**Kick-off memo: six-axis laser processing robot**

Our dealers sell laser cells to small metal shops. Those shops want one floor-standing robot arm that takes a fibre-laser scan head to large welded parts and then scans a field without moving the arm. We plan 400 a year.

**Work**
- 12 kg at the tool flange, laser head and its hose included.
- Reach 1.85 m, from the first axis to the wrist centre.
- Axis ranges: ±180°, −95 to +155°, −180 to +75°, ±400°, ±120°, ±400°.
- Axis speeds: 175, 175, 175, 360, 360 and 500°/s.
- Repeatability at the flange: 0.05 mm.
- Scan field: 100 x 100 mm.

**Fits and neighbours**
- The cell has a 20 mm steel floor plate with three M16 threads. One is 282 mm ahead of axis 1, and two are at 238 mm, 108° to either side. Those two have locating bores, 25 mm across and 8 mm deep.
- Base and its sockets, without plugs: within 750 x 600 mm.
- Whole machine: 350 kg at most, for the dealers' lifting gear.
- Tool flange to ISO 9409-1-40-4-M6.
- The laser arrives by a 1,064 nm fibre with an SMA 905 end. It must not bend tighter than 100 mm radius.
- The control cabinet has six servo amplifiers, with a bus at 565 V and up to 800 V while braking. It also gives 24 V. All lines leave at the base.

**Safety and service**
- With the drives off, the arm holds any posture and keeps its position count.
- With 24 V on, one person at the base can free any single axis.
- The laser shuts off if the fibre is unplugged or its line is torn.
- The shops are dusty, with some splashing. Motors, electronics and optics must be closed against both.
- A dealer's fitter can change any motor with the arm standing in its cell.

---

**1. What the stretched arm asks of each axis**

The worst static case is the arm stretched out level, with 12 kg centred 0.2 m ahead of axis 5. With estimated masses and centres, axis 2 carries (63 × 0.4 + 35 × 0.9 + 26 × 1.35 + 2 × 1.7 + 12 × 1.9) × 9.81 ≈ 1,160 N·m. Axis 3 carries about 250 N·m. The laser tool weighs about 8 kg with its hose. It asks an estimated 29 N·m of axis 5, no more of axis 4, and 16 N·m of axis 6.

| Axis | Static need, N·m | Rated / peak, N·m | Ratio | Motor at full speed, rpm | Brake holds, N·m |
|---|---|---|---|---|---|
| 1 | none | 980 / 2,450 | 136.5 | 3,980 | 1,640 |
| 2 | 1,160 | 1,250 / 3,900 | 156 | 4,550 | 1,870 |
| 3 | 250 | 410 / 1,030 | 141 | 4,110 | 560 |
| 4 | 29 | 61 / 120 | 52.4 | 3,140 | 79 |
| 5 | 29 | 45 / 90 | 56 | 3,360 | 84 |
| 6 | 16 | 20 / 40 | 28.7 | 2,390 | 43 |

The brake column is brake torque times ratio: 12 N·m on the large motors, 4 on the medium and 1.5 on the small.

**2. A full turn at the base, with the cables inside**

A motor on axis 1 would block the cables' way. Motor 1 therefore stands 132 mm off centre, and its 28-tooth pinion drives a 104-tooth gear on a hollow reducer. A tube of 62 mm bore passes through the middle. The reducer's taper rollers take 4,400 N·m of tilting, against about 1,400 N·m static. A stop at axis 2's peak of 3,900 N·m can pass their limit, as the arm also pulls down with an estimated 3,600 N at the shoulder, 150 mm off axis 1: 3,900 + 0.15 × 3,600 = 4,440 N·m.

A fixed stop would cost range. A 40 mm pin and a lug 20 mm wide at 203 mm radius block asin(30/203) = 8.5° on each side, which leaves ±171°. The stop pin therefore hangs on a cross dowel and swings aside, so the stop comes 3° past ±180°.

**3. A lower arm on one side only**

A fork would hold the elbow from both sides, but the forearm could not then fold back past it. With a single 900 mm arm, the forearm's 78 mm radius passes about 20 mm from the arm's inner face. Motor 2 sits on the axis, on the other side of the shoulder.

The arm is a closed box in ductile iron with 5.5 mm walls. The same box in aluminium would bend about 170/70 = 2.4 times as far. Its windows hold the casting core, and two of them later pass the harness. Rubber blocks stop axes 2 and 3 2° past their ranges.

**4. No wires through axis 4**

Motors in the wrist would need wires that survive ±400° of forearm turn. I put motors 4 to 6 behind the elbow instead. Motor 4 turns the forearm through gears. Motors 5 and 6 drive two coaxial shafts inside it, a 28 mm tube and a 15 mm rod, so the motor harness ends at the elbow.

Motor 3 sits in a turned cup that also holds its reducer, and comes off without disturbing it.

**5. The wrist: small teeth and some play**

Ten-tooth bevel pinions drive a 57-tooth wheel for tilt and a 41-tooth wheel for roll. A pair of 16-tooth mitre gears turns the flange. At 45 N·m the tilt teeth carry 45 / 0.0425 = 1.06 kN. Two hardened dowels pass the torque from the tilt wheel to the tilt housing.

The wrist's flanks stay as hardened, so each gear is cut 0.06 mm thin. As cut, the tilt mesh alone allows 0.12 / 49.9 × 85 = 0.2 mm at the flange. Shims set the bevels closer, and each wrist motor shifts 0.25 mm to set its own mesh.

**6. The beam path**

Two mirrors swing ±10° behind a 160 mm lens: 2 × 160 × 0.349 = 112 mm of field. A ribbed rail carries the block that holds the collimator. Beam tube, fold block and scan head follow, each held by the piece before it. Round and diamond dowels locate rail, block and head after service; the beam tube has only pilots.

The forearm is full of shafts, so the fibre runs outside in a hose. Two guide rings let it slide, and the loop behind the elbow feeds the wrist. The price is a tight bend at the wrist as axis 6 turns. An interlock pair runs beside the fibre.

**7. Cables, supply and position**

- The large motors peak at 7.5 × 30 / 9.5 = 24 A. Their socket modules are rated 830 V and 40 A, over the 800 V of braking. A module of earths separates the phases from the 24 V lines.
- Harness and hose lie in loose coils on the bottom plate, which open and close as axis 1 turns.
- A battery-backed board in the connector housing reads six resolvers.
- Six guarded buttons on the base each release one brake.
- The motors have no temperature sensors. Each servo amplifier's overload trip is therefore set to its motor's rated current: 7.5 A on axes 1 and 2, 3 A on axis 3 and 1.3 A on the others.

**8. How the pieces are made at 400 a year**

- **Base, turning frame, lower arm, forearm tube:** ductile iron, sand-cast on cores and machined at the seats. This volume does not repay metal dies. The shape needs draft and core openings.
- **Elbow housing, collar, rear cover, wrist housing, connector hood:** A356, sand-cast. On the arm this keeps the moving weight down.
- **Motor housings and head case:** 6063 extrusions, sawn and machined. One outline serves all three sections of a medium or small motor.
- **Wrist and elbow gears:** 16MnCr5, hobbed or milled gap by gap, then case-hardened. Seats are ground.
- **Axis 1 pair:** tempered 42CrMo4, finish-hobbed, so no quench distorts it.
- **Lids, plates and stays:** laser-cut sheet, bent where needed.
- **Gaskets and buffers:** NBR, die-cut or moulded.
- **Bought:** reducers, bearings, seals, windings, brakes, resolvers, optics, scanner driver and connectors.

**9. Order of assembly and service**

1. Build and test the six motors.
2. Join reducer 1 to the frame, and set the frame on the base.
3. Fit reducer 2, motors 1 and 2, then the lower arm.
4. Build the forearm in its collar, with shafts and gears, and join it to the elbow housing.
5. Fit reducer 3 and motors 3 to 6, setting each wrist mesh.
6. Build and shim the wrist, and screw it to the forearm.
7. Hang the upper arm on the lower arm, test for leaks and fill with oil.
8. Mount the laser tool.
9. Pull in the harness and hose, clamp the coils, and close the base and covers.
10. Set the axis zeros at the marks, then focus and scan field.

Each motor leaves on its own spigot and four screws. Motors 2 to 6 close an oil room, so drain it first. Motors 3 to 6 need the rear cover off first. The link must be propped, because its brake leaves with the motor.

Each robot is to ship with a steel prop of adjustable height for axes 2 and 3, rated for 2 kN; it isn't drawn yet. It stands under the forearm tube, 0.35 m ahead of axis 3, with the forearm level and the lower arm upright or leaning forward. There it bears at most 1,160 / 1.25 ≈ 930 N for axis 2 and 250 / 0.35 ≈ 710 N for axis 3. In any other posture the arm must hang from the dealer's lifting gear.

**10. Check against the brief**

| Target | Verdict |
|---|---|
| 12 kg | Static load not shown: on estimated masses it only just passes, and only if its lever about axis 6 is at most 0.17 m (20 / 118) and its levers about axes 5 and 6 add up to at most 0.37 m, as the tilt wheel carries both torques. The laser tool alone can bring it up to 29 + 16 = 45 N·m, its full rating. At these limits axis 2 has only about 6% to spare. Weigh the links and the tool, and redo these sums before release. Acceleration to be tested. |
| Reach 1.85 m | Met: 150 + 900 + √(795² + 115²) = 1,853 mm |
| Ranges | Met at the joints of the bare arm. On a level floor the elbow meets the ground before axis 2 reaches +155° (445 − 900 × cos 25° = −371 mm). Ask the buyer whether that end is needed; it would take a pedestal. With the hose fitted, the controller keeps axis 6 between −270° and +90°: missed. |
| Speeds | To be tested. Axes 1 and 2 stay under their motors' 5,000 rpm. |
| Repeatability 0.05 mm | Missed when the load changes sides: the tube gear, on fixed centres, has 0.12 / 62.5 × 85 = 0.16 mm of play at the flange with axis 5 at 90°. The spurs that drive the tilt pinion, also on fixed centres, add 0.12 / 22 × 10 / 57 × 85 = 0.08 mm. The tilt mesh can miss too: hardening moves its flanks by 0.05 mm, which shims can't take up all round (0.05 / 49.9 × 85 = 0.085 mm). Otherwise to be tested. |
| Field 100 x 100 mm | Met: 112 mm |
| Floor plate, tool flange | Met: M16 feet at 282 mm and at 238 mm, 108° to either side; four M6 on a 40 mm circle. Missed at the floor's 25 mm bores: the guide sleeves are 25.04 mm across over their whole length. |
| Base 750 x 600 mm | Met: about 675 x 540 mm |
| 350 kg | Budget 292 kg; the sum over the links is about 315 kg. To be weighed. |
| Fibre bend 100 mm | Missed: an estimated 50 mm in the base's coil and 48 mm at the wrist with axis 6 at +90°, and less beyond |
| 565 V bus, 800 V braking | Met at the socket: 830 V. Missed at the wires and motor plugs, rated 600 V. |
| Holding, drives off | Met: every brake exceeds its static need |
| Position count, axis release, laser shut-off | To be tested |
| Dust and splashes | Missed: the cable way of axis 1 is not sealed, and leads to the board and power socket. The rest is to be tested. |
| Motor change in the cell | To be tested. Wrist motors need their mesh set again. |

Axis 5 has no buffer yet. Another trade-off: milling the tilt wheel's teeth takes about four hours.

The model that follows still lacks all of this. All nine points hold up its release:

1. Use wires and motor plugs rated for at least 800 V; check their room in clamps and motor boxes.
2. Measure how hot the windings get at full load with the covers closed. An overheated winding can burn someone or start a fire, and only the overload trips guard against it.
3. Work out a taller, heavier base and a wider hose loop at the wrist that keep the fibre at 100 mm. First ask the buyer how far axis 6 must turn with the hose on.
4. Close the cable bush round the lines with a split rubber plug. They lean over the bush's rim as they leave, so first work out a way that leads them straight through it.
5. Grind the tube gear, countershaft and wrist spurs after hardening and pair them for less play, at a higher price. Even with no play elsewhere, 0.05 mm at the flange leaves the tube gear 0.05 / 85 × 62.5 = 0.037 mm in all. A trial must show whether the spread of the bores' centres allows that. Finish-mill the flanks of the tilt pinion and wheel after hardening, as lapping would not take out a shift of 0.05 mm.
6. Work out a buffered stop for axis 5, where an overrun now ends metal on metal.
7. Grind the guide sleeves' lower halves to slide into the floor's bores.
8. Draw the service prop.
9. Limit axis 2's braking torque so that a stop stays below the 4,400 N·m that reducer 1's rollers take.

design.py (build123d, millimetres) builds the pieces and their assembly, and ends with product, the parts list, where each made piece names the folder of its shop programs. Its other words: bodies: what moves as one, the first standing still; joins: how the copies of a body hold; joints: a tree, each at 0 in the pose drawn; stops: copies that meet at the end of a range; loops: pins that close a linkage; couples: gears, screws, belts and cables; followers: pushed along until they touch; order: each copy with the way it comes from, and how far; show: about six seconds of the product at work; stands: false if it is held, hung or bolted down; mounted: what a wall, door or bench holds; pushed: stays until it is moved on; yearly: how many are made in a year; spec: the ratings, loads, sizes and flows of such a product; drives: what moves each axis; tools: tool points with their payload; harnesses: wires and cables with their ends, holds and runs, cut to length. Part 1 of 6:

FILE: design.py
"""Six-axis laser processing robot: a 12 kg, 1.85 m arm that carries a fibre collimator and a galvanometer scan head.

Each link has its own frame: x forward, y to the robot's left, z up when all axes stand at 0.
The robot controller and the laser's control desk are cabinets of their own; the cables end where they leave for them.
"""
import math
from collections import Counter, defaultdict
from functools import cache
from typing import NamedTuple

from build123d import *


class Bolts(NamedTuple):
    """A set of screws. The heads point along way and bear at seat; the tapped piece begins at face."""
    m: int
    length: int
    way: str
    seat: float
    face: float
    points: tuple
    standard: str = "ISO4762"


class Gear(NamedTuple):
    module: float
    teeth: int
    shift: float = 0


class Bevel(NamedTuple):
    """Straight bevel teeth at right angles to a mate; the cone's apex is the origin."""
    module: float
    teeth: int
    mate: int
    width: float
    shift: float = 0


class Ring(NamedTuple):
    """A bearing, seal or spacer."""
    bore: float
    outside: float
    width: float


class Key(NamedTuple):
    """A DIN 6885 A key, and the depths of its keyways."""
    width: int
    height: int
    length: int
    in_shaft: float
    in_hub: float


class Motor(NamedTuple):
    """A servo motor: the flange face is z = 0, the shaft points to -z. seams: the ends of flange, stator housing, brake housing and box."""
    side: int
    notch: float
    seams: tuple
    spigot: tuple
    flange: int
    tie: tuple
    stator: Ring
    winding: int
    core: int
    front: Ring
    rear: Ring
    seal: Ring
    nose: tuple
    key: Key
    brake: Ring
    brake_key: Key
    resolver: Ring
    gland: int


class Reducer(NamedTuple):
    """A cycloidal reducer: the carrier's face is z = 0, the motor lies toward +z."""
    carrier: int
    pilot: int
    flange: int
    flange_from: int
    flange_to: int
    height: int
    sleeve: Ring
    sleeve_from: int
    case_bolts: Bolts
    carrier_bolts: Bolts


class Clamp(NamedTuple):
    """A block clamp: it stands on z = 0, and the cable runs along x at the given height; its screws bear at top."""
    bore: float
    height: int
    width: int
    pitch: int
    top: int


class Module(NamedTuple):
    """A module of the power socket: the contacts in each row, their pitch along and across the rows, and a contact's rating."""
    rows: tuple
    pitch: tuple
    volts: int
    amps: int


def polar(radius, angle, centre=(0, 0)):
    return centre[0] + radius * math.cos(math.radians(angle)), centre[1] + radius * math.sin(math.radians(angle))


def circle_of(diameter, count, start=0, centre=(0, 0)):
    return tuple(polar(diameter / 2, start + 360 * k / count, centre) for k in range(count))


def mirrored(*points):
    """The points, and their mirror images across the first coordinate's axis."""
    return (*points, *((u, -v, *r) for u, v, *r in reversed(points)))


def rectangle(u0, u1, v0, v1, radius=0):
    return (u0, v0, radius), (u1, v0, radius), (u1, v1, radius), (u0, v1, radius)


def centre_distance(a, b):
    return a.module * (a.teeth + b.teeth) / 2


# ---------------------------------------------------------------- axes
SHOULDER_X, SHOULDER_Z, LOWER_ARM, ELBOW_OFFSET, FOREARM, FLANGE_X = 150, 445, 900, 115, 795, 85
POSE = (0, -25, 9, 0, 32, -90)
RANGES = ((-180, 180), (-95, 155), (-180, 75), (-400, 400), (-120, 120), (-400, 400))
SPEEDS = (175, 175, 175, 360, 360, 500)
TORQUES = ((980, 2450), (1250, 3900), (410, 1030), (61, 120), (45, 90), (20, 40))  # rated and peak, N m: motor x ratio x efficiency, or what reducer, teeth and keys bear
AXIS_2, AXIS_3, AXIS_4, AXIS_5 = (SHOULDER_X, SHOULDER_Z), (0, LOWER_ARM), (0, ELBOW_OFFSET), (FOREARM, 0)

# ---------------------------------------------------------------- fits and standard parts
LEAD_IN = 0.5  # chamfer at each seat and shaft end
DRAFT = 0.02
PILOT_PLAY, EASY_PLAY, GLUE_PLAY = 0.02, 0.06, 0.05  # all come off the shaft; easy: pilots that centre no gear or bearing
SEAL_LEAD, SEAL_LEAD_ANGLE = 0.8, 20  # the cone over which a seal's lip climbs on to its shaft
GASKET_T, GASKET_GAP = 1, 0.8  # flat gaskets, free and squeezed
TIGHT = 0.011  # an m5 journal, over the bore of its bearing; outer rings are a push fit
PRESSED = 0.04  # a bought sleeve or bush, over its seat
END_FLOAT = 0.5  # behind the free bearing of a shaft that runs between two housings
PITCH = {3: 0.5, 4: 0.7, 5: 0.8, 6: 1, 8: 1.25, 10: 1.5, 12: 1.75, 16: 2, 20: 2.5}
CLEARANCE = {3: 3.4, 4: 4.5, 5: 5.5, 6: 6.6, 8: 9, 10: 11, 12: 13.5, 16: 18}
HEAD = {3: 5.5, 4: 7, 5: 8.5, 6: 10, 8: 13, 10: 16, 12: 18}
SOCKET = {3: 2.5, 4: 3, 5: 4, 6: 5, 8: 6, 10: 8, 12: 10}
COUNTERBORE = {3: 6.5, 4: 7.5, 5: 9.5, 6: 11, 8: 15, 10: 18, 12: 21}
KEY_3, KEY_4, KEY_5, KEY_6, KEY_8 = Key(3, 3, 8, 1.8, 1.4), Key(4, 4, 10, 2.5, 1.8), Key(5, 5, 16, 3, 2.3), Key(6, 6, 20, 3.5, 2.8), Key(8, 7, 32, 4, 3.3)
LONG_KEY = KEY_4._replace(length=25)
B6000, B6002, B6003, B6004, B6204, B6206 = Ring(10, 26, 8), Ring(15, 32, 9), Ring(17, 35, 10), Ring(20, 42, 12), Ring(20, 47, 14), Ring(30, 62, 16)
B6805, B6808, B6901, B7003, B32916 = Ring(25, 37, 7), Ring(40, 52, 7), Ring(12, 24, 6), Ring(17, 35, 10), Ring(80, 110, 20)
B16003, B16004 = Ring(17, 35, 8), Ring(20, 42, 8)
NA4901, DOWEL, SMALL_DOWEL = Ring(12, 24, 13), (6, 16), (3, 8)
DIAMOND_HEAD = (9, 1, 3.6)  # length, width of its two lands, waist; it takes up 0.06 either way in the distance of a pair of dowels
DIAMOND_TIGHT = 0.02  # its p6 shank in a reamed hole
CIRCLIPS = {12: Ring(11.5, 15.5, 1), 25: Ring(23.9, 30, 1.2)}  # DIN 471: groove, outside, thickness
OIL_PLUGS = {10: (1, 8, 14, 3), 16: (1.5, 12, 21, 3)}  # DIN 908: pitch, thread length, collar, its height
WASHERS = {"Pinion washer": Ring(8.4, 30, 2), "Mitre washer": Ring(6.4, 18, 1.6), "Keeper washer": Ring(4.3, 12, 1)}
SHIMS = {"Forearm shim": Ring(80, 100, 1), "Wrist shim": Ring(25, 35, 0.5),  # picked at assembly: these two set the taper rollers' preload and take up the bevel wheels' end play,
         "Tilt wheel shim": Ring(40, 46, 1), "Roll wheel shim": Ring(20, 28, 1), "Cross shaft shim": Ring(15, 21, 1), "Spindle shim": Ring(17, 24, 1)}  # and these set the backlash of each bevel mesh
MARK_D, MARK_DEPTH = 4, 2.5  # zero marks: the two across a joint line up when its axis stands at 0
O_RING_CORD, O_RING_CHAMFER = 2, 2.7
GLAND_THREAD, GLAND_BORE, GLAND_FLATS, GLAND_HEIGHT = 8, {16: 8, 20: 9, 25: 15}, {16: 20, 20: 24, 25: 29}, 24
# Liquid sealant on plugs and on the joints that seat metal to metal (carriers, collar, wrist and its covers, head floor, lens ring),
# thread locker on all screws, and retaining compound on the keys are not drawn

# ---------------------------------------------------------------- motors
LARGE = Motor(120, 43, (20, 165, 232, 292), (110, 7), 130, (5, 53, 36), Ring(62, 104, 100), 16, 35, B6206, B6204, Ring(30, 47, 7), (24, 58), KEY_8, Ring(19, 86, 42), KEY_6, Ring(12, 52, 16), 20)
MEDIUM = Motor(100, 34, (9, 81, 128, 166), (80, 9), 100, (4, 44, 24), Ring(58, 86, 48), 7, 26, B6004, B6003, Ring(20, 35, 7), (19, 47), KEY_6, Ring(15, 68, 28), KEY_5, Ring(8, 37, 16), 16)
SMALL = Motor(70, 22, (14, 72, 110, 132), (40, 12), 70, (3, 31, 14), Ring(32, 58, 30), 8, 18, B6002, B6000, Ring(15, 24, 7), (8, 42), None, Ring(9, 42, 22), KEY_3, Ring(8, 37, 16), 0)
MOTOR_PILOT, MOTOR_LID, BOX_FLOOR, AIR_GAP, LEAD_D, LEAD_GRIP = 3, 3, 16, 0.6, 5, 0.5
PINION_FACE, PINION_NECK = 11.5, 7.5  # the small motor's teeth, and the hob's run-out; a cone leads on from it to the journal
NOSE_SHOULDER = 3  # ahead of the spigot
BEARING_RELIEF = (28, 1)  # in the floor of the small flange's seat, so that only the outer ring lies on it
STATOR_FITS = {LARGE: (0.1, KEY_4), MEDIUM: (0.1, KEY_4), SMALL: (0.08, KEY_3)}  # the housing is shrunk on at 160 C; the key takes the torque when a hot motor eases the grip
GLAND_PLATE, GLAND_PORT, BOX_SLOTS = (62, 42, 3), 32, ((4, 20), 31, 1.5)  # the plugs pass the port, so a large motor comes off its harness; slots: size, offset, depth
GLAND_PLATE_BOLTS = Bolts(4, 12, "+Z", GASKET_GAP + GLAND_PLATE[2], 0, circle_of(48, 2))
LARGE_MOUNT = Bolts(8, 30, "+Z", 20, 0, circle_of(145, 4, 45))  # 130 mm servo flange: 110 spigot, 145 circle
MEDIUM_MOUNT = Bolts(6, 16, "+Z", 9, 0, circle_of(115, 4, 45))
SMALL_MOUNT = Bolts(5, 22, "+Z", 14, 0, circle_of(80, 4, 45))
SPRING_ROOM, SPRING_SQUEEZE, SPRING_T = 1.5, 0.3, 0.3  # a wave washer preloads each motor's bearings
PLUGS = {"Mini-Fit 2x2": (9.6, 9.6), "Micro-Fit 2x2": (6.9, 6.9), "Micro-Fit 2x1": (6.9, 5), "Micro-Fit 2x4": (12.9, 6.9)}
SOCKET_GRIP, SOCKET_LENGTH = 3, 10

# ---------------------------------------------------------------- reducers and gears
REDUCER_1 = Reducer(180, 216, 252, 20, 40, 72, Ring(76, 104, 48), 30, Bolts(10, 35, "-Z", 20, 40, circle_of(234, 14)), Bolts(12, 40, "-Z", -22, 0, circle_of(145, 12, 15)))
REDUCER_2 = Reducer(170, 200, 238, 26, 48, 90, Ring(24, 44, 78), 20, Bolts(10, 40, "-Z", 26, 48, circle_of(219, 16, 11.25)), Bolts(12, 40, "-Z", -22, 0, circle_of(128, 12, 15)))
REDUCER_3 = Reducer(110, 126, 164, 18, 34, 63, Ring(19, 32, 48), 14, Bolts(6, 35, "-Z", 18, 42, circle_of(151, 12, 15)), Bolts(8, 35, "-Z", -20, 0, circle_of(82, 12, 15)))
REDUCER_RATIOS = (36.75, 156, 141)
PINION_1, CENTRE_GEAR = Gear(2, 28), Gear(2, 104)  # 320 MPa on the flanks at 12 m/s: finish-hobbed in tempered steel, in place of hardened and ground
MOTOR_PINION, WHEEL_4, WHEEL_5, WHEEL_6 = Gear(0.8, 12, 0.4), Gear(0.8, 88, -0.4), Gear(0.8, 118, -0.4), Gear(0.8, 84, -0.4)
PINION_4, TUBE_GEAR, WRIST_SPUR = Gear(1.25, 14, 0.3), Gear(1.25, 100, -0.3), Gear(1, 44)
TILT_PINION, TILT_WHEEL = Bevel(1.75, 10, 57, 16, 0.35), Bevel(1.75, 57, 10, 15, -0.35)
ROLL_PINION, ROLL_WHEEL = Bevel(1.75, 10, 41, 8, 0.35), Bevel(1.75, 41, 10, 8, -0.35)
MITRE = Bevel(2.5, 16, 16, 9.4)  # flank pressure 1100 MPa at rated torque
# The wrist's flanks stay as hardened, so each gear has play for the 0.05 by which the quench moves them; shims and the motors' seats set the meshes closer
BACKLASH = 0.06  # off each gear's teeth
BEVEL_ADDENDUM, BEVEL_DEDENDUM, BEVEL_WEB = 0.8, 1.05, 11

# ---------------------------------------------------------------- base
BASE_RING = ((0, 0), (212, 0), (209, 96, 8), (188, 127, 8), (134, 140), (132, 158), (0, 158))
BASE_ROOM = ((0, 0), (164, 0), (164, 22), (200, 24, 6), (198, 92, 8), (181, 116, 8), (110, 126), (0, 126))
BASE_RIBS, BASE_RIB = 16, ((129, 120), (190, 120), (186, 133), (152, 167, 6), (131, 167))
BASE_REAR = -255
BASE_BOX = ((0, -60, 171), (108, -108, 169), (178, -158, 167), (186, -166, 159))  # z, front, half width
BASE_BOX_ROOM = ((BASE_REAR, 14, 166, 140), (-250, 14, 166, 140), (-241, 14, 166, 146), (-237, 14, 143, 158), (-208, 14, 113, 159), (-120, 14, 104, 159))  # x, floor, roof, half width
PIN_TRACK = ((0, 124), (204, 124), (230, 152, 10), (233, 200), (0, 200))  # the stop pin swings through here
STOP_LUG, STOP_LUG_HALF = ((-236, 120), (-172, 120), (-182, 186, 4), (-236, 186)), 10
FEET, FOOT_HEIGHT, FOOT_TIP = ((282, 0), (238, 108), (238, -108)), 38, 36  # radius and bearing of the three M16 anchors
PRY_SLOT = (12, 12, 5)  # under the tip of the front foot
ANCHORS = Bolts(16, 110, "+Z", FOOT_HEIGHT - 2, 0, tuple(polar(*at) for at in FEET))
FLOOR_PLATE = 20  # the cell's own steel plate: the base stands on it and the studs screw into it
GUIDE_SLEEVE = Ring(18, 25, 16)  # half in each rear foot, half in that plate
REDUCER_1_Z, DECK_UNDER, PLATE_D, PLATE_Z, PLATE_T = 150, 128, 372, 9, 5
PLATE_BOLTS = Bolts(5, 12, "-Z", PLATE_Z - PLATE_T, PLATE_Z, circle_of(352, 8, 22.5), "ISO7380")
DRAIN_D, DRAIN_AT = 8, (120, 0)
CABLE_TUBE, TUBE_SEAL, TUBE_SEAL_Z = Ring(62, 70, 172), Ring(70, 90, 10), 280
CABLE_TUBE_BOLTS = Bolts(5, 16, "-Z", DECK_UNDER - 6, DECK_UNDER, circle_of(86, 4, 45))
CABLE_BUSH, CABLE_BUSH_RIM = Ring(60, 80, 16), (85, 3)  # keeps the cables off the tube's edge, and what runs over the frame out of it
TUBE_BUSH, TUBE_BUSH_RIM = Ring(54, CABLE_TUBE.bore, 16), (76, 10)  # the same at the tube's lower mouth
BASE_PLUG_AT, BASE_PLUG_Z = polar(186, 91), 131
HOOD_FACE, HOOD_REAR, HOOD_WALL, HOOD = BASE_REAR - GASKET_GAP, -328, 5, (163, 8, 182)  # half width, bottom, top
HOOD_SHELL = rectangle(16 - HOOD[0], HOOD[0] - 16, HOOD[1] + 8, HOOD[2] - 6, 12)
HOOD_RIB, HOOD_RIB_AT = (10, 10), (148, 137)  # one along each side
HOOD_BOLTS = Bolts(5, 16, "-X", BASE_REAR - 8, BASE_REAR, ((-155, 36), (155, 36), (-155, 154), (155, 154)))
POWER_SOCKET_AT, POWER_CUTOUT, POWER_FLANGE, SIGNAL_SOCKET_AT = (100, 96), (36, 108), (43, 140), (46, 66)  # a size 24B bulkhead housing, screws at 32 x 130
HEAVY_MODULE, POWER_MODULE, BRAKE_MODULE = Module((4,), (7.5, 0), 830, 40), Module((3, 3), (9, 7), 830, 16), Module((6, 5, 6), (4.5, 4), 160, 10)
MODULES = {"motor 1": HEAVY_MODULE, "motor 2": HEAVY_MODULE, "motors 3 and 4": POWER_MODULE, "motors 5 and 6": POWER_MODULE,
           "earths": POWER_MODULE, "brakes": BRAKE_MODULE}  # from the bottom up: the earths lie between the phases and the 24 V
MODULE_SIZE, MODULE_PITCH, MODULE_FRAME_X, MODULE_REAR = (34, 14), 14.7, HOOD_REAR + 8, HOOD_REAR + 14  # the wires leave the modules at their rear
MODULES_AT = tuple((POWER_SOCKET_AT[0], POWER_SOCKET_AT[1] + MODULE_PITCH * (k - (len(MODULES) - 1) / 2)) for k in range(len(MODULES)))
SOCKET_EARTHS_AT = circle_of(98, 2, 90, POWER_SOCKET_AT)  # the terminals at the ends of the modules' frame
HOOD_GLAND_AT = (-90, 150)
POWER_BOLTS = Bolts(4, 12, "-X", HOOD_REAR - 4, HOOD_REAR, tuple((POWER_SOCKET_AT[0] + u, POWER_SOCKET_AT[1] + v) for u in (-16, 16) for v in (-65, 65)))
SIGNAL_BOLTS = Bolts(3, 8, "-X", HOOD_REAR - 3, HOOD_REAR, circle_of(34, 4, 45, SIGNAL_SOCKET_AT))
BOARD, BOARD_AT, BOARD_X, BOARD_HOLES = (130, 84, 1.6), (-58, 92), HOOD_REAR + 14, mirrored((-60, 37), (0, 37), (60, 37))
BOARD_BOLTS = Bolts(3, 8, "+X", BOARD_X + BOARD[2], BOARD_X, tuple((BOARD_AT[0] + u, BOARD_AT[1] + v) for u, v in BOARD_HOLES))
BOARD_PLUGS = ((-56, 2), (-56, -14), (-54, -28), (-34, -14), (-32, -28), (-10, -28), (36, -26), (52, 24))  # pin 1 of resolvers 1 to 6, controller and battery
RESOLVER_PINS = ("EXCP", "EXCN", "SINP{}", "SINN{}", "COSP{}", "COSN{}", "GND")  # three twisted pairs and the screen
BATTERY, BATTERY_AT = (30, 52, 16), (44, 124)
BATTERY_BOLTS = Bolts(3, 8, "+X", BOARD_X + 2, BOARD_X, circle_of(46, 2, 0, BATTERY_AT))
BUTTON_AT, BUTTON_Z, GUARD = (-230, 122), 184, (42, 72, 11)
BUTTON, BUTTON_PITCH, BUTTON_ROOM = (12, 0.75, 14, 24), 16, (32, 48)  # thread, its pitch and length, depth to the tags
BUTTONS = tuple((BUTTON_AT[0] + u * BUTTON_PITCH, BUTTON_AT[1] + v * BUTTON_PITCH) for u in (0.5, -0.5) for v in (1, 0, -1))  # one for each axis
GUARD_BOLTS = Bolts(4, 16, "+Z", BUTTON_Z + 7, BUTTON_Z, circle_of(60, 2, 90, BUTTON_AT))

# ---------------------------------------------------------------- turning frame
FRAME_UNDER, FRAME_TOP = 178, 312
FRAME_BODY = ((0, FRAME_UNDER), (146, FRAME_UNDER), (150, 190, 6), (150, 272, 10), (136, 288, 30), (104, FRAME_TOP, 30), (0, FRAME_TOP))
FRAME_ROOM = ((0, FRAME_UNDER), (104, FRAME_UNDER), (104, 224), (134, 226, 8), (134, 268, 8), (122, TUBE_SEAL_Z, 8), (0, TUBE_SEAL_Z))
NECK_ROOM = ((60, -70, 60, 262, 298), (130, -72, 58, 238, 300), (166, -70, 46, 254, 298))  # x, y from, to, z from, to
MOTOR_1_AT, MOTOR_1_Z = (-centre_distance(PINION_1, CENTRE_GEAR), 0), 288
MOTOR_1_LOBE = ((0, 196), (56, 200, 14), (72, 244, 20), (90, 262, 8), (90, MOTOR_1_Z), (0, MOTOR_1_Z))
CENTRE_GEAR_Z, CENTRE_GEAR_WIDTH = 78, 16  # above the carrier's face
CENTRE_GEAR_BOLTS = Bolts(6, 20, "+Z", CENTRE_GEAR_Z + 9, CENTRE_GEAR_Z, circle_of(90, 6))
MOTOR_2_Y, REDUCER_2_Y = -50, -160
DRUM_FACE, DRUM_SEAT = REDUCER_2_Y + REDUCER_2.flange_to, 268
DRUM = ((0, DRUM_FACE), (132, DRUM_FACE), (142, -20, 200), (143, 0), (141, 6, 3), (0, 6))
DRUM_RECESS = ((0, MOTOR_2_Y), (112, MOTOR_2_Y), (114, -46), (124, -42, 8), (132, 7), (150, 60), (0, 60))
NECK = ((215, 40, 128, -62, 62, 42), (262, 40, 214, -86, 84, 70), (300, 42, 246, -90, 52, 55), (345, 46, 264, -90, 18, 26), (400, 60, 279, -88, 4, 6))  # z, x from, to, y from, to, corner
LUG, LUG_Y, LUG_EYE = ((100, 563), (-42, 556, 26), (-42, 452, 20), (40, 400)), (-59, -41), rectangle(-20, 12, 490, 541, 15)
LUG_HOLE, NECK_BOSS = (9, (42, 548)), Bolts(10, 12, "+Y", 68, 68, ((88, 316),))  # the screw closes a spare thread for a cable bracket
ZERO_BEARING, ZERO_SLOT = 101.25, ((8, 18), 213, 143)  # axis 1's mark stands over a rib of the base; the slot's size, height and floor
ZERO_SLOT_AT = (polar(FRAME_BODY[2][0], ZERO_BEARING)[0], ZERO_SLOT[1])
PIN_X, PIN_D, PIN_Z = 203, 40, (164, 290)
PIN_PIVOT, PIN_MOUTH, PIN_ROOF, PIN_SWING, PIVOT = 278, 258, 300, 25, Ring(6, 12, 60)  # the pin hangs on a cross dowel and gives way to the lug, so axis 1 stops 3 degrees past either end
FRAME_PLUGS = ((16, (5, 253), 154, 100), (10, (48, 204), 145, 90), *((16, polar(88, angle, AXIS_2), MOTOR_2_Y, -72) for angle in (90, 15, 270)))  # thread, place, face, end
FRAME_PLUG_KINDS = ("Black plug", "Oil plug M10", "Oil plug M16", "Oil plug M16", "Black plug")
PLAQUE_T, FRAME_PLAQUE = 1.2, rectangle(66, 108, 201, 228, 6)  # raised fields for the foundry's marks
NECK_SLOT, NECK_SLOT_Y = ((236, 304, 3), (270, 304), (280, 346), (254, 346, 3)), (-22, -8)
ARM_DAMPER, ARM_DAMPER_R, OVERRUN = (42, 20, 34), 172, 2  # 90 Shore A; they meet the frame's buttresses so many degrees past axis 2's range
BUTTRESS = ((131, -22), (127, 0, 10), (190, 0, 3), (186, 16, 6), (107, 44, 30), (86, 66), (105, 0))  # outward, and back from its face; 90 MPa at peak torque
BUTTRESS_FACE, BUTTRESS_ROOTS = DRUM_FACE - 3, (-74, -82)
BUSH, BUSH_FLANGE = Ring(6.6, 9, 3), (14, 4.5)  # the screw of a rubber block clamps this, not the rubber
DAMPER_BOLT = Bolts(6, 12, "+Z", BUSH_FLANGE[1], 0, ((0, 0),), "ISO7380")

# ---------------------------------------------------------------- lower arm
ARM_PARTING, ARM_WALL = -160, 5.5
ARM_ROWS = ((20, 102, -226, -101, 44), (190, 94, -234, -100, 42), (385, 82, -228, -99, 34), (630, 70, -219, -98, 27), (760, 64, -208, -98, 24), (900, 56, -192, -98, 21))  # z, half width, outer face, inner face, bevel
ARM_ROOM = (132, 206, 828)
ARM_LUG = ((-50, 768), (-76, 772, 4), (-76, 800, 4), (-50, 808))
ARM_HUB_2 = ((0, -116), (130, -116), (131.5, ARM_PARTING), (121, -194, 60), (96, -238, 8), (0, -238))
ARM_HUB_3 = ((0, -100), (73, -100), (75, ARM_PARTING), (70, -198, 10), (0, -198))
ARM_RECESS_2, ARM_RECESS_3 = ((0, -184), (84, -184, 4), (87, -240), (0, -240)), ((0, -130), (53, -130, 3), (57, -215), (0, -215))
SKIRT_BORE, SKIRT_FLOOR, ELBOW_RELIEF, CARRIER_LEAD_IN = 244, -152, 270, 1
TONGUE_ANGLE, TONGUE_DRAFT, TONGUE_Z, TONGUE_FLOOR = 9, 3, (144, 196), -119  # its flanks point at axis 2, and each carries a damper
ARM_PLUGS = ((circle_of(56, 2, 90), -181, 84), (circle_of(34, 2, 90, AXIS_3), -128, 52))  # oil plugs of reducers 2 and 3: places, face, the oil room behind them
ARM_PLUG_HOLE = ((15, -4, 0), (10, 0, 10), (9, 0, 13), (CLEARANCE[6], 0, 20))  # spot face, M10 x 1, its core and the oil way: diameter, from and to behind the face
ARM_WINDOWS, ARM_PORTS, WINDOW, PORT_X = (450, 611), (270, 650), (46, 78, 15), 18
HEAD_RELIEF, HEAD_TONGUE = (754, -106), (20, 792)  # the inner face steps back under the elbow: from z, to y; half width and end of the rib that is left
ARM_PLAQUE = rectangle(-32, 32, 208, 240, 8)
PAD, PAD_AT, PAD_X = (56, 58, 12), (-188, 280), 92
ARM_CLAMP_PADS = ((PORT_X, 160, -240, 0), (PORT_X, 752, -214, 0), (-42, 205, -240, 0), (-34, 545, -228, 25))  # x, z, face, lean: two for the harness, two for the hose

# ---------------------------------------------------------------- elbow
REDUCER_3_Y, MOTOR_3_Y, CUP_D, CUP_FLANGE, CUP_FLOOR = -108, -31, 138, 8, 13
ELBOW_SIDE = REDUCER_3_Y + REDUCER_3.flange_to + CUP_FLANGE
MOTOR_PAD, CASE_REAR, CASE_FLOOR, CASE_PARTING, APRON_FRONT, CASE_FRONT = 40, 52, 68, 82, 100, 135
CASE, CASE_TAPER = ((-87, 30, 30), (-40, -14, 30), (98, -14, 42), (98, 240, 58), (-87, 240, 58)), 0.7
GEAR_ROOM = ((-68, 38, 40), (72, 22, 16), (72, 227, 52), (-68, 227, 52))
APRON = ((ELBOW_SIDE, -120, 14), (150, -120, 14), (150, 60, 14), (92, 84, 4), (ELBOW_SIDE, 84, 4))
SIDE_PLATE, SIDE_PLATE_T = ((CASE_PARTING + 4, -112), (-87, -67.5, 86), (-87, 85, 86), (CASE_PARTING + 4, 89)), 34
COUNTERSHAFT_AT = polar(centre_distance(PINION_4, TUBE_GEAR), 90, AXIS_4)
WRIST_MOTORS = ((polar(centre_distance(MOTOR_PINION, WHEEL_4), -13, COUNTERSHAFT_AT), MOTOR_PAD),  # place and flange face
                (polar(centre_distance(MOTOR_PINION, WHEEL_5), -22, AXIS_4), CASE_REAR),
                (polar(centre_distance(MOTOR_PINION, WHEEL_6), 148, AXIS_4), MOTOR_PAD))
MESH_SETTING = 0.25  # each wrist motor shifts so far every way, and is screwed down where its mesh just runs free all round
CASE_PLUGS, CASE_PLUG_Y = ((CASE_PARTING, 184), (CASE_PARTING, 120)), 99
ENTRY, ENTRY_WINDOW, ENTRY_GLANDS = rectangle(-40, 104, -108, -36, 6), rectangle(-26, 88, -96, -48, 10), {16: (-6, -66), 25: (46, -66)}
ENTRY_BOLTS = Bolts(5, 12, "+X", APRON_FRONT + GASKET_GAP + 3, APRON_FRONT, ((-33, -101), (97, -101), (-33, -43), (97, -43)))
COVER_WALL = 4.5
COVER_HOOD = ((CASE_PARTING, -87, 98, 20, 240, 58), (10, -85, 96, 20, 236, 56), (-75, -82, 93, 20, 227, 52), (-146, -80, 91, 24, 223, 44), (-162, -73, 84, 30, 212, 40), (-168, -59, 70, 40, 194, 32))  # x, y from, to, z from, to, corner
COVER_BULGE = ((CASE_PARTING, -66, 150, -120, 60, 14), (76, -65.8, 149.8, -119.8, 59.8, 14), (-10, -64, 148.2, -98, 58, 14), (-58, -63, 147.2, -80, 57, 15), (-112, -62, 145, -56, 55, 24), (-156, -60, 142, 8, 54, 20), (-164, -50, 130, 20, 48, 11))
COVER_BOLTS = {Bolts(6, 30, "-X", CASE_REAR - 20, CASE_REAR, ((61, 227), (-50, 227))): 17,  # and the width of their pockets
               Bolts(6, 20, "-X", CASE_PARTING - 10, CASE_PARTING, ((141, -111),)): 22}
EAR_BOLT, COVER_EAR = Bolts(6, 20, "-X", CASE_PARTING - 10, CASE_PARTING, ((110, 68),)), ((96, 56), (141, 56), (116, 74), (96, 82))
SIDE_BOLT, SIDE_POCKET = Bolts(6, 16, "-X", CASE_REAR - 8, CASE_REAR, ((89, 186),)), (17, 23, 42)  # the pocket's width, and its length at floor and mouth; a ball-ended driver comes down the ramp
COVER_SEAL, COVER_GAP, COVER_FOOT = 5, 3.6, 11  # a square sponge strip runs all round the rim; a foot at each screw squeezes it to the gap
COVER_SEAL_BACK, COVER_SEAL_Y = 0.2, -52  # behind the outside; where it goes round the side plate, under a ledge of the cover
CASE_LUG = (124, ((60, -12), (94, -8, 4), (96.5, 30), (60, 30)))  # its front, and its section
COLLAR_FRONT, COLLAR_NOSE = 176, ((0, 170), (90, 170), (82, 186, 20), (78, 245), (0, 245))
COLLAR_BOLTS = Bolts(8, 25, "+X", CASE_FRONT + 10, CASE_FRONT, ((87, 184), (87, 74), (78, 6), (-76, 186), (-76, 60), (-30, 4)))
COLLAR_DOWELS = ((85, 130), (20, 14))
TUBE_BEARINGS, FOREARM_SEAL, FOREARM_SEAL_X = (CASE_FRONT, 211), Ring(100, 120, 12), 233
GUIDE_Y, GUIDE_T, GUIDE_HOLES = -30, 4, ((42, -36), (20, -36), (52, 12))
COLLAR_BOSS = Bolts(6, 10, "+X", COLLAR_FRONT + 10, COLLAR_FRONT + 10, ((38, 12),))  # a spare thread
# Axis 3's buffers meet the lower arm's lug and its front flank 2 degrees past the range
DAMPER = (34, 22, 12)
STOP_BLOCK, STOP_FOOT, STOP_LEAN, STOP_Y = (92, 131, 130), (112, 49.5), 10, (-147, -91)  # rear, front, top; the middle of its underside
STOP_BOLTS = Bolts(10, 30, "-Y", STOP_Y[1] - 15, STOP_Y[1], ((104, 75), (119, 94), (119, 118)))

# ---------------------------------------------------------------- forearm and its shafts
TUBE_REAR, WRIST_JOINT = 130, 620
TUBE = ((0, TUBE_REAR), (39, TUBE_REAR), (40 + TIGHT, TUBE_REAR + 1), (40 + TIGHT, 231), (45, 231), (45, 232), (49, 232), (50, 234), (50, 247), (78, 247), (77, 272, 24), (47, 318, 40), (45, 560), (0, 560))
TUBE_FLARE = ((535, 43, 43, 42), (560, 49, 47, 43), (585, 64, 54, 40), (605, 73, 58, 35), (WRIST_JOINT, 74, 58, 34))  # x, half width, half height, corner
TUBE_ROOM = ((0, TUBE_REAR), (23, TUBE_REAR), (23, 160), (30, 175), (30, 245), (52, 262, 8), (52, 280, 8), (40.5, 312, 20), (39, 565, 10), (16, 598), (16, WRIST_JOINT), (0, WRIST_JOINT))
NAME_PAD = (340, 540, 21, 48)  # x from, to, half height, face
GEAR_PLANE_1, GEAR_PLANE_2, GEAR_PLANE_3, WHEEL_WIDTH, HUB_WALL = 71, 85, 110, 9, 3.5
TUBE_GEAR_BOLTS = Bolts(6, 25, "-Z", GEAR_PLANE_3 + 7, TUBE_REAR, circle_of(63, 8, 22.5))
OUTER_SHAFT, INNER_SHAFT_D, SHAFT_SEAL = Ring(17, 28, 0), 15, Ring(15, 21, 3)  # the seal parts the elbow's oil from the wrist's
OUTER_SEAL = Ring(25, 35, 7)  # one at each end keeps the forearm's hollow dry
OUTER_BODY = (GEAR_PLANE_3 + B6805.width + OUTER_SEAL.width + 1, WRIST_JOINT - B6805.width - OUTER_SEAL.width - 1)  # between the seals
LONG_HUB = 28  # of the gears on long keys
SPUR_5_X, SPUR_6_X, SPUR_WIDTH, SPUR_HUB, SPUR_FLOOR = 624, 638, 10, 4, 652

# ---------------------------------------------------------------- wrist
SIDE_Y, SIDE_BEARING_X = centre_distance(WRIST_SPUR, WRIST_SPUR), 725
FORK_GAP, FORK_ROOT, CHEEK_FACE, COVER_T = 28, 727, 61, 9
LEFT_FLOOR, RIGHT_FLOOR, BOSS_SLOT = 41, 48, (21.5, 35)  # of the gear rooms; half width and floor of the way in for the tilt housing's boss
LEFT_SEAT, RIGHT_SEAT = LEFT_FLOOR - B6808.width, RIGHT_FLOOR - B16004.width  # the floors of the fork's bearing seats
SEAL_GAP, CROSS_RELIEF = 1, 36  # from each of these floors to its seal; the right one is relieved so far, and only the outer ring lies on it
FORK_HOLLOW = rectangle(-23, 23, -31, 31, 10)
FORK_ROWS = ((-CHEEK_FACE, 53, 40), (-48, 57, 52), (0, 64, 57), (48, 68, 54), (CHEEK_FACE, 65, 44))  # y, radius round axis 5, half height at the back
WRIST_BOLTS = Bolts(8, 50, "+X", WRIST_JOINT + 36, WRIST_JOINT, mirrored((-16, 43), (16, 43)))
WRIST_DOWELS = ((40, 38), (-40, -38))
LEFT_COVER, RIGHT_COVER = (64, 688, 46, 102), (52, 700, 38, 78)  # radius, rear end, half height there, gear room
LEFT_COVER_BOLTS = Bolts(5, 12, "+Y", CHEEK_FACE + 4, CHEEK_FACE, mirrored(polar(56, 25, AXIS_5), polar(56, 76, AXIS_5), (756, 49), (712, 38)))
RIGHT_COVER_BOLTS = Bolts(4, 12, "-Y", -CHEEK_FACE - 4, -CHEEK_FACE, mirrored(polar(45, 30, AXIS_5), polar(45, 100, AXIS_5), (722, 29)))
WRIST_PAD, WRIST_PLUG_AT, WRIST_PLUG_Y = (656, 24, 35), (644, 24), 75  # the pad's middle, half length and half height; it leaves 6.5 mm over the spur room
WRIST_LOAD_HOLES = Bolts(6, 8, "+Y", WRIST_PLUG_Y, WRIST_PLUG_Y, mirrored((668, 18)))
COVER_PLUG_AT, COVER_CHAMFER, COVER_COUNTERBORE = (710, 0), 2, 13
COVER_DISH, PLUG_SPOT = (40, 0.5), (18, 1)  # diameter and depth
OIL_WAY_D, OIL_WAY_AT = 7, (54, 17)  # one above and one below each side shaft lead from the spur room to the bevels: oil goes by one, air by the other
OIL_GROOVE, PLUG_GROOVE = (8, 50), (12, 58)  # width and floor: under the covers, on to the bevel rooms; and across, under the cover's plug
TILT_HALF, TILT_R, TILT_FRONT, NOSE_FRONT = 26, 32, 29, 72
TILT_BOSS, NOSE_PILOT, SPINDLE_BEARING, GREASE_PLUG_AT = (39, 33), 46, 54, (14, 0)
TILT_CIRCLE = 31  # two hardened dowels carry axis 5's torque, and the screws hold the wheel on them
TILT_WHEEL_BOLTS = Bolts(5, 35, "+Z", 54 - SIDE_Y, TILT_HALF - SIDE_Y, mirrored(*(polar(TILT_CIRCLE / 2, angle) for angle in (45, 90, 156))))
TILT_DOWEL, TILT_DOWELS = (5, 16), mirrored(polar(TILT_CIRCLE / 2, 123))
NOSE_BOLTS = Bolts(4, 16, "+Z", TILT_FRONT + 8, TILT_FRONT, mirrored((-19.5, 25.5), (19.5, 25.5)))
TILT_SEAL, CROSS_SEAL, FLANGE_SEAL = Ring(40, 50, 4), Ring(20, 26, 4), Ring(30, 42, 6)
INNER_SPACER, OUTER_SPACER = (Ring(bore, outside, SIDE_BEARING_X - SPUR_FLOOR - B6901.width) for bore, outside in ((12.5, 15), (21, 23)))
CROSS_SPACER = Ring(B6002.bore + PILOT_PLAY, CROSS_SEAL.bore, RIGHT_SEAT - TILT_BOSS[1])
KEEPER_BOLTS = Bolts(4, 8, "-X", SPUR_FLOOR - 1, SPUR_FLOOR, mirrored((SIDE_Y, 16.5), (-SIDE_Y, 16.5)), "ISO7380")  # their washers keep the side shafts' bearings in
COVER_BEARING_Y = CHEEK_FACE - 1.5  # each bevel wheel runs in the fork and in its cover, whose bearing lies flush with its spigot
MITRE_FLATS, MITRE_FRONT, MITRE_BACK, MITRE_ROOM, TILT_PILOT, NIP = 12, 13, 23, 45, 22, 0.4  # the hexagon ends short of the gear's face, so the screw clamps gear, shim, inner rings and spacer
MITRE_SEAT = MITRE_BACK + SHIMS["Spindle shim"].width
SPINDLE_SPACER = Ring(17.2, 22, SPINDLE_BEARING - MITRE_SEAT - B7003.width)  # matched to the nose's shoulders, it fixes the bearings' preload
MITRE_BOLT = Bolts(6, 12, "-Z", MITRE_FRONT - WASHERS["Mitre washer"].width, MITRE_FRONT + NIP, ((0, 0),), "ISO7380")
TOOL_BOLTS = Bolts(6, 30, "+Z", FLANGE_X + 22, FLANGE_X, circle_of(40, 4, 45))  # ISO 9409-1-40-4-M6: 50 spigot, 25 bore, 6 dowel
TOOL_DOWEL = (0, 20)

# ---------------------------------------------------------------- laser tool: x along the beam
SPOOL_LENGTH, SPOOL_D, SPOOL_NECK, SPOOL_BOSS = 70, 82, 28, 14  # the boss keeps the first disc clear of the fork at the ends of axis 5
TOOL_CLOCK, TOOL_YAW, TOOL_ROLL, BEAM_OFFSET = 90, -55, 24, (0, 20, 20)  # clocked so that the hose winds alike both ways
WEDGE_FRONT, WEDGE_Z, WEDGE_FOOT = 62, (-42, 34), polar(SPOOL_BOSS, -TOOL_YAW)
WEDGE = (polar(42, 90 - TOOL_YAW, WEDGE_FOOT), polar(-42, 90 - TOOL_YAW, WEDGE_FOOT), (WEDGE_FRONT, -13, 3), (WEDGE_FRONT, 54, 3), (-13, 54, 6))
WEDGE_BOLTS = Bolts(6, 20, "+Z", FLANGE_X + SPOOL_LENGTH + 12, FLANGE_X + SPOOL_LENGTH, circle_of(66, 4, 45))
SPOOL_PILOT, SPOOL_DOWEL, WEDGE_BEVEL = (25, 4), (0, 33), 35  # pilot and dowel
RAIL_END, RAIL_HALF, RAIL_Z, RAIL_FOOT, RAIL_RIB = 305, 25, (-50, -38), -16, 10
RAIL_DOWELS, BLOCK_DOWELS, HEAD_DOWELS = ((-18, -44), (18, -44)), ((160, 0), (204, 0)), ((482, 0), (524, 0))
RAIL_BOLTS = Bolts(8, 25, "+X", WEDGE_FRONT + 14, WEDGE_FRONT, ((-13, -27), (13, -27)))
BLOCK_X, BLOCK_Y, BLOCK_TOP, RIBBON_FLOOR, RIBBON_Y, RIBBON_Z = (140, 232), (-34, 61), 62, 41, 46, 17
BLOCK_BOLTS = Bolts(6, 16, "-Z", RAIL_Z[1] - 5, RAIL_Z[1], mirrored((148, 15), (214, 15)))
BLOCK_LID_BOLTS = Bolts(6, 12, "+Y", BLOCK_Y[1] + 4, BLOCK_Y[1], ((151, -27), (221, -27), (151, 51), (221, 51)), "ISO7380")
BLOCK_POCKETS = ((rectangle(145, 219, 21, 59, 8.5), BLOCK_Y[0], 36), (rectangle(160, 208, -34, 18, 8.5), 22, BLOCK_Y[1]))  # outline, y from, to
COLLIMATOR, COLLIMATOR_X, COLLIMATOR_SCREWS = Ring(0, 34, 130), 150, ((172, 0), (206, 0))
FOLD_X, FOLD_Y, FOLD_Z, MIRROR_X = (418, 570), (-34, 35), (-38, 34), 545
FOLD_POCKETS = ((rectangle(432, 528, 12, 31, 6.5), 16.5), (rectangle(432, 528, -35, -12, 6.5), 16.5), (rectangle(432, 528, -35, 31, 6.5), -12))  # outline, floor
BEAM_TUBE, BEAM_FLANGE, BEAM_PILOT, STRAP_X = Ring(39, 44, FOLD_X[0] - BLOCK_X[1]), 66, 3, 325
BEAM_BOLTS = (Bolts(4, 12, "+X", BLOCK_X[1] + 6, BLOCK_X[1], circle_of(56, 4, 45)), Bolts(4, 12, "-X", FOLD_X[0] - 6, FOLD_X[0], circle_of(56, 4)))
MIRROR_BOLTS = Bolts(3, 8, "+Z", FOLD_Z[1] + 3, FOLD_Z[1], circle_of(34, 2, 45, (MIRROR_X, 0)))
MIRROR_D, MIRROR_FLANGE, MIRROR_DOWEL = 25, 41, polar(17, 135, (MIRROR_X, 0))
HEAD_X, HEAD_Y, HEAD_Z, HEAD_WALL = (447, 570), (35, 165), (-34, 74), 4
HEAD_BACK, HEAD_WINDOW, RIBBON_SLOT, RIBBON, GROMMET_LIP = 7, (46, 32), (11, 52), (5, 33), 1.2
HEAD_PANEL, HEAD_BLANKS = rectangle(66, 132, -10, 58, 4), ((76, 24), (122, 24))  # sunk 1 mm, with two blanks for sockets sunk 1 mm more
HEAD_CORNERS = ((HEAD_X[0] + 6, HEAD_Y[0] + 24), (HEAD_X[0] + 6, HEAD_Y[1] - 6), (HEAD_X[1] - 6, HEAD_Y[0] + 6), (HEAD_X[1] - 6, HEAD_Y[1] - 6))
HEAD_BOLTS = (Bolts(4, 12, "-Z", HEAD_Z[0] - 4, HEAD_Z[0], HEAD_CORNERS, "ISO7380"), Bolts(4, 12, "+Z", HEAD_Z[1] + GASKET_GAP + 3, HEAD_Z[1], HEAD_CORNERS, "ISO7380"))
HEAD_MOUNT_BOLTS = Bolts(5, 25, "-Y", FOLD_POCKETS[0][1], HEAD_Y[0], mirrored((482, 22), (516, 22)))
LENS_AT, LENS_THREAD = (92, -14), 85  # M85 x 1, the usual thread of marking lenses
LENS_RING_BOLTS = Bolts(3, 8, "+Z", 4, 0, tuple(polar(33, angle) for angle in (-15, 60, 120, 195)))
GALVO, GALVO_GAP, GALVO_TOP = Ring(4, 22, 40), 18, 18
SCAN_MIRROR, SCAN_MIRROR_HELD = (15, 24, 1.6), 2  # the free face, which lies on the axis, and the thickness; what the shaft holds beyond it

GALVO_BLOCK = ((503, 76), (527, 76), (527, 110, 6.5), (561, 110), (561, 134), (503, 134))
GALVO_BLOCK_BOLTS = Bolts(4, 12, "-Z", HEAD_Z[0] - 4, HEAD_Z[0], ((515, 86), (515, 124)), "ISO7380")
DRIVER_PLUG = (519, 108)
DRIVER_SPREADER = rectangle(503, 556, 110, 134)  # the driver's output stages sit on it, and it lies in heat paste on the galvo block
DRIVER_BOLTS = Bolts(3, 16, "+Z", GALVO_TOP + 8, GALVO_TOP, ((508, 128), (552, 129), (552, 115)))

# ---------------------------------------------------------------- cable clamps and their brackets
ARM_CLAMP, SMALL_CLAMP, HOSE_CLAMP, TALL_HOSE_CLAMP = Clamp(14, 16, 16, 32, 30), Clamp(11, 16, 16, 32, 30), Clamp(28, 24, 20, 46, 47), Clamp(28, 54, 20, 46, 77)  # each squeezes its bundle or the hose
HOSE_GUIDE = Clamp(52, 31, 22, 72, 6)  # a ring on a foot: the hose slides through, so the loop behind the elbow feeds the wrist
STAY_T, STAY_LEG = 6, 58
SHOULDER_STAY, SHOULDER_STAY_AT = (96, 72, 55), (56, -152, 272)  # width, length, reach of the clamps; the corner of the bend
ELBOW_STAY, ELBOW_STAY_AT = (56, 194, 84, 150), (160, -91, 94)
HOSE_STAY_X, HOSE_LEAN = 585, -8
EARTH_BOLT, ARM_EARTH_AT = Bolts(5, 8, "+Z", 1, 0, ((0, 0),), "ISO7380"), (58, 160)  # its head clamps a ring terminal on bare metal


# ================================================================ features
# An axis is "X", "Y" or "Z"; a place across it is (y, z), (x, z) or (x, y). A third number in a corner is its radius.
WAYS = {"+X": (1, 0, 0), "-X": (-1, 0, 0), "+Y": (0, 1, 0), "-Y": (0, -1, 0), "+Z": (0, 0, 1), "-Z": (0, 0, -1)}
CUT = Mode.SUBTRACT


def point(axis, along, at=(0, 0)):
    return Vector({"X": (along, at[0], at[1]), "Y": (at[0], along, at[1]), "Z": (at[0], at[1], along)}[axis[-1]])


def spot(way, along=0, at=(0, 0)):
    """The place whose z points along way."""
    return Plane(point(way, along, at), x_dir=(0, 1, 0) if way[-1] == "X" else (1, 0, 0), z_dir=WAYS[way]).location


def outline(corners, axis="Z", along=0):
    """A face across the axis, with its corners rounded."""
    tips, ends = [point(axis, along, c) for c in corners], []
    for k, (tip, corner) in enumerate(zip(tips, corners)):
        if len(corner) < 3 or not corner[2]:
            ends.append((tip,))
            continue
        back, on = (tips[k - 1] - tip).normalized(), (tips[(k + 1) % len(tips)] - tip).normalized()
        half = math.radians(back.get_angle(on)) / 2
        leg = corner[2] / math.tan(half)
        ends.append((tip + back * leg, tip + (back + on).normalized() * corner[2] * (1 / math.sin(half) - 1), tip + on * leg))
    edges = []
    for this, following in zip(ends, ends[1:] + ends[:1]):
        if len(this) == 3:
            edges.append(Edge.make_three_point_arc(*this))
        edges.append(Edge.make_line(this[-1], following[0]))
    return Face(Wire(edges))


def prism(corners, axis, start, end, mode=Mode.ADD, place=Location()):
    way = (place * Pos(point(axis, 1))).position - place.position
    return extrude(place * outline(corners, axis, start), end - start, dir=way, mode=mode)


def rods(diameter, axis, start, end, places=((0, 0),), mode=Mode.ADD):
    discs = [spot("+" + axis, start, at) * Face(Wire.make_circle(diameter / 2)) for at in places]
    return extrude(discs, end - start, dir=point(axis, 1), mode=mode)


def turned_at(profile, places, mode=Mode.ADD):
    """A profile of (radius, z), revolved about the z of each place."""
    solid = Solid.revolve(outline(profile, "Y"), 360, Axis.Z)
    return add([place * solid for place in places], mode=mode)


def turned(profile, axis="Z", at=(0, 0), mode=Mode.ADD):
    place = spot("+" + axis, 0, at)
    return revolve(place * outline(profile, "Y"), Axis(place), mode=mode)


def blend(axis, sections, mode=Mode.ADD, ruled=True, place=Location()):
    """A loft through (place along the axis, corners)."""
    return loft([place * outline(corners, axis, along) for along, corners in sections], ruled=ruled, mode=mode)


def inset(corners, by):
    """A convex, anticlockwise outline, moved in all round."""
    tips, moved = [Vector(*c[:2]) for c in corners], []
    for k, (tip, corner) in enumerate(zip(tips, corners)):
        back, on = (tips[k - 1] - tip).normalized(), (tips[(k + 1) % len(tips)] - tip).normalized()
        new = tip + (back + on).normalized() * by / math.sin(math.radians(back.get_angle(on)) / 2)
        moved.append((new.X, new.Y, max(corner[2] - by, 1) if len(corner) > 2 and corner[2] else 0))
    return tuple(moved)


def seat(diameter, way, mouth, depth, at=(0, 0), lead_in=LEAD_IN):
    """A bore that opens along way, with a lead-in."""
    r = diameter / 2
    turned_at(((0, 0), (r + lead_in, 0), (r, -lead_in), (r, -depth), (0, -depth)), [spot(way, mouth, at)], CUT)


def stepped(start, steps, bore=0):
    """The profile of a shaft or hub from (diameter, end) steps, with both ends chamfered."""
    profile, z = [], start
    for diameter, end in steps:
        profile += [(diameter / 2, z), (diameter / 2, end)]
        z = end
    first, last, r = profile[0][0], profile[-1][0], bore / 2
    c = min(LEAD_IN, round((min(first, last) - r) / 5, 1))
    inside = [(r + c, z), (r, z - c), (r, start + c), (r + c, start)] if bore else [(0, z), (0, start)]
    return ((first - c, start), (first, start + c), *profile[1:-1], (last, z - c), (last - c, z), *inside)


def seal_lead_in(diameter, z, way=1, lead=SEAL_LEAD):
    """A cone on the edge at z of a shaft that runs on along way."""
    r, end = diameter / 2, z + way * round(lead / math.tan(math.radians(SEAL_LEAD_ANGLE)), 1)
    turned(((r - lead, z), (r + 1, z), (r + 1, end), (r, end)), mode=CUT)


def dowel_holes(way, face, points, place=Location(), size=DOWEL):
    """Reamed holes that open along way, for half a dowel each."""
    turned_at(rectangle(0, size[0] / 2, -size[1] / 2 - 1, 0), [place * spot(way, face, at) for at in points], CUT)


def zero_marks(piece):
    r = MARK_D / 2
    turned_at(((0, 1), (r, 1), (r, -MARK_DEPTH), (0, -MARK_DEPTH - r * math.tan(math.radians(31)))), ZERO_MARKS[piece], CUT)


def gasket(outside, opening, bolts):
    """Drawn free, so that it stands a little into its cover; opening: an outline or a diameter."""
    axis, ends = bolts.way[1], sorted((bolts.face, bolts.face + GASKET_T * sum(WAYS[bolts.way])))
    with BuildPart() as part:
        prism(outside, axis, *ends)
        (prism if isinstance(opening, tuple) else rods)(opening, axis, *ends, mode=CUT)
        rods(CLEARANCE[bolts.m], axis, *ends, bolts.points, CUT)
    return part.part


def clearance_holes(bolts, sink=0, place=Location(), wide=0):
    """Through holes for the screws, counterbored for sink above their seats."""
    r, head, grip = CLEARANCE[bolts.m] / 2, (wide or COUNTERBORE[bolts.m]) / 2, abs(bolts.seat - bolts.face)
    top = ((0, sink), (head, sink), (head, 0)) if sink else ((0, 0),)
    turned_at((*top, (r, 0), (r, -grip), (0, -grip)), [place * spot(bolts.way, bolts.seat, at) for at in bolts.points], CUT)


def thread_depth(bolts):
    return bolts.length - abs(bolts.seat - bolts.face) + 1.5 * PITCH[bolts.m]


def tapped_holes(bolts, through=0, place=Location()):
    """Threads at the major diameter: through a wall of that thickness, or blind, with the tap drill's run-out."""
    r, core, depth = bolts.m / 2, (bolts.m - PITCH[bolts.m]) / 2, thread_depth(bolts)
    drilled = depth + 2 * PITCH[bolts.m]
    end = ((r, -through), (0, -through)) if through else ((r, -depth), (core, -depth), (core, -drilled), (0, -drilled - core * math.tan(math.radians(20))))
    turned_at(((0, 0), (r, 0), *end), [place * spot(bolts.way, bolts.face, at) for at in bolts.points], CUT)


def key_seat(key, diameter, middle):
    """A closed keyway on the +x side of a shaft along z."""
    with BuildSketch(Plane((diameter / 2 - key.in_shaft, 0, middle), x_dir=(0, 0, 1), z_dir=(1, 0, 0))) as slot:
        SlotOverall(key.length, key.width)
    extrude(slot.sketch, key.height, mode=CUT)


def keyway(key, diameter, start, end):
    prism(rectangle(0, diameter / 2 + key.in_hub, -key.width / 2, key.width / 2), "Z", start, end, CUT)


def circlip_groove(diameter, start):
    clip = CIRCLIPS[diameter]
    turned(rectangle(clip.bore / 2, diameter, start - 0.05, start + clip.width + 0.05), mode=CUT)


def hexagon(flats):
    return circle_of(flats / math.cos(math.pi / 6), 6)


def tip_diameter(gear):
    return gear.module * (gear.teeth + 2 + 2 * gear.shift)


def half_tooth(module, teeth, shift, radius):
    """Half the angle, in degrees, that a 20 degree involute tooth takes at a radius."""
    pressure, pitch_radius = math.radians(20), module * teeth / 2
    there = math.acos(min(pitch_radius * math.cos(pressure) / radius, 1))
    thickness = module * (math.pi / 2 + 2 * shift * math.tan(pressure)) - BACKLASH
    return math.degrees(thickness / 2 / pitch_radius + math.tan(pressure) - pressure - math.tan(there) + there)


def spur_teeth(gear, start, end):
    """Cuts the tooth gaps into a blank along z; a tooth is centred on +x."""
    tip = tip_diameter(gear) / 2 + 0.05
    root = gear.module * (gear.teeth / 2 - 1.25 + gear.shift)
    foot = max(gear.module * gear.teeth / 2 * math.cos(math.radians(20)), root + 0.3 * gear.module)
    flank = [(r, half_tooth(*gear, r)) for r in (foot, (foot + tip) / 2, tip)]
    toe, step, edges = flank[0][1] + math.degrees(0.15 * gear.module / root), 360 / gear.teeth, []
    for k in range(gear.teeth):
        up, down = ([polar(r, k * step + side * angle) for r, angle in flank] for side in (-1, 1))
        edges += [Edge.make_line(polar(root, k * step - toe), up[0]), Edge.make_three_point_arc(*up), Edge.make_line(up[-1], down[-1]),
                  Edge.make_three_point_arc(*down[::-1]), Edge.make_line(down[0], polar(root, k * step + toe)),
                  Edge.make_line(polar(root, k * step + toe), polar(root, (k + 1) * step - toe))]
    extrude(Pos(0, 0, start) * Face(Wire.make_circle(tip + 1), [Wire(edges)]), end - start, dir=(0, 0, 1), mode=CUT)


def cone_point(bevel, height, outer=True):
    """(radius, z) of a point so many modules above the pitch cone, at the teeth's outer or inner end."""
    angle, length = math.atan2(bevel.teeth, bevel.mate), bevel.module * math.hypot(bevel.teeth, bevel.mate) / 2
    share, rise = 1 if outer else 1 - bevel.width / length, height * bevel.module
    return share * (length * math.sin(angle) + rise * math.cos(angle)), share * (length * math.cos(angle) - rise * math.sin(angle))


def bevel_rim(bevel):
    """The blank's profile round the teeth: inner root, inner tip, outer tip, outer root."""
    tip, root = BEVEL_ADDENDUM + bevel.shift, bevel.shift - BEVEL_DEDENDUM - 0.2
    return cone_point(bevel, root, False), cone_point(bevel, tip, False), cone_point(bevel, tip), cone_point(bevel, root)
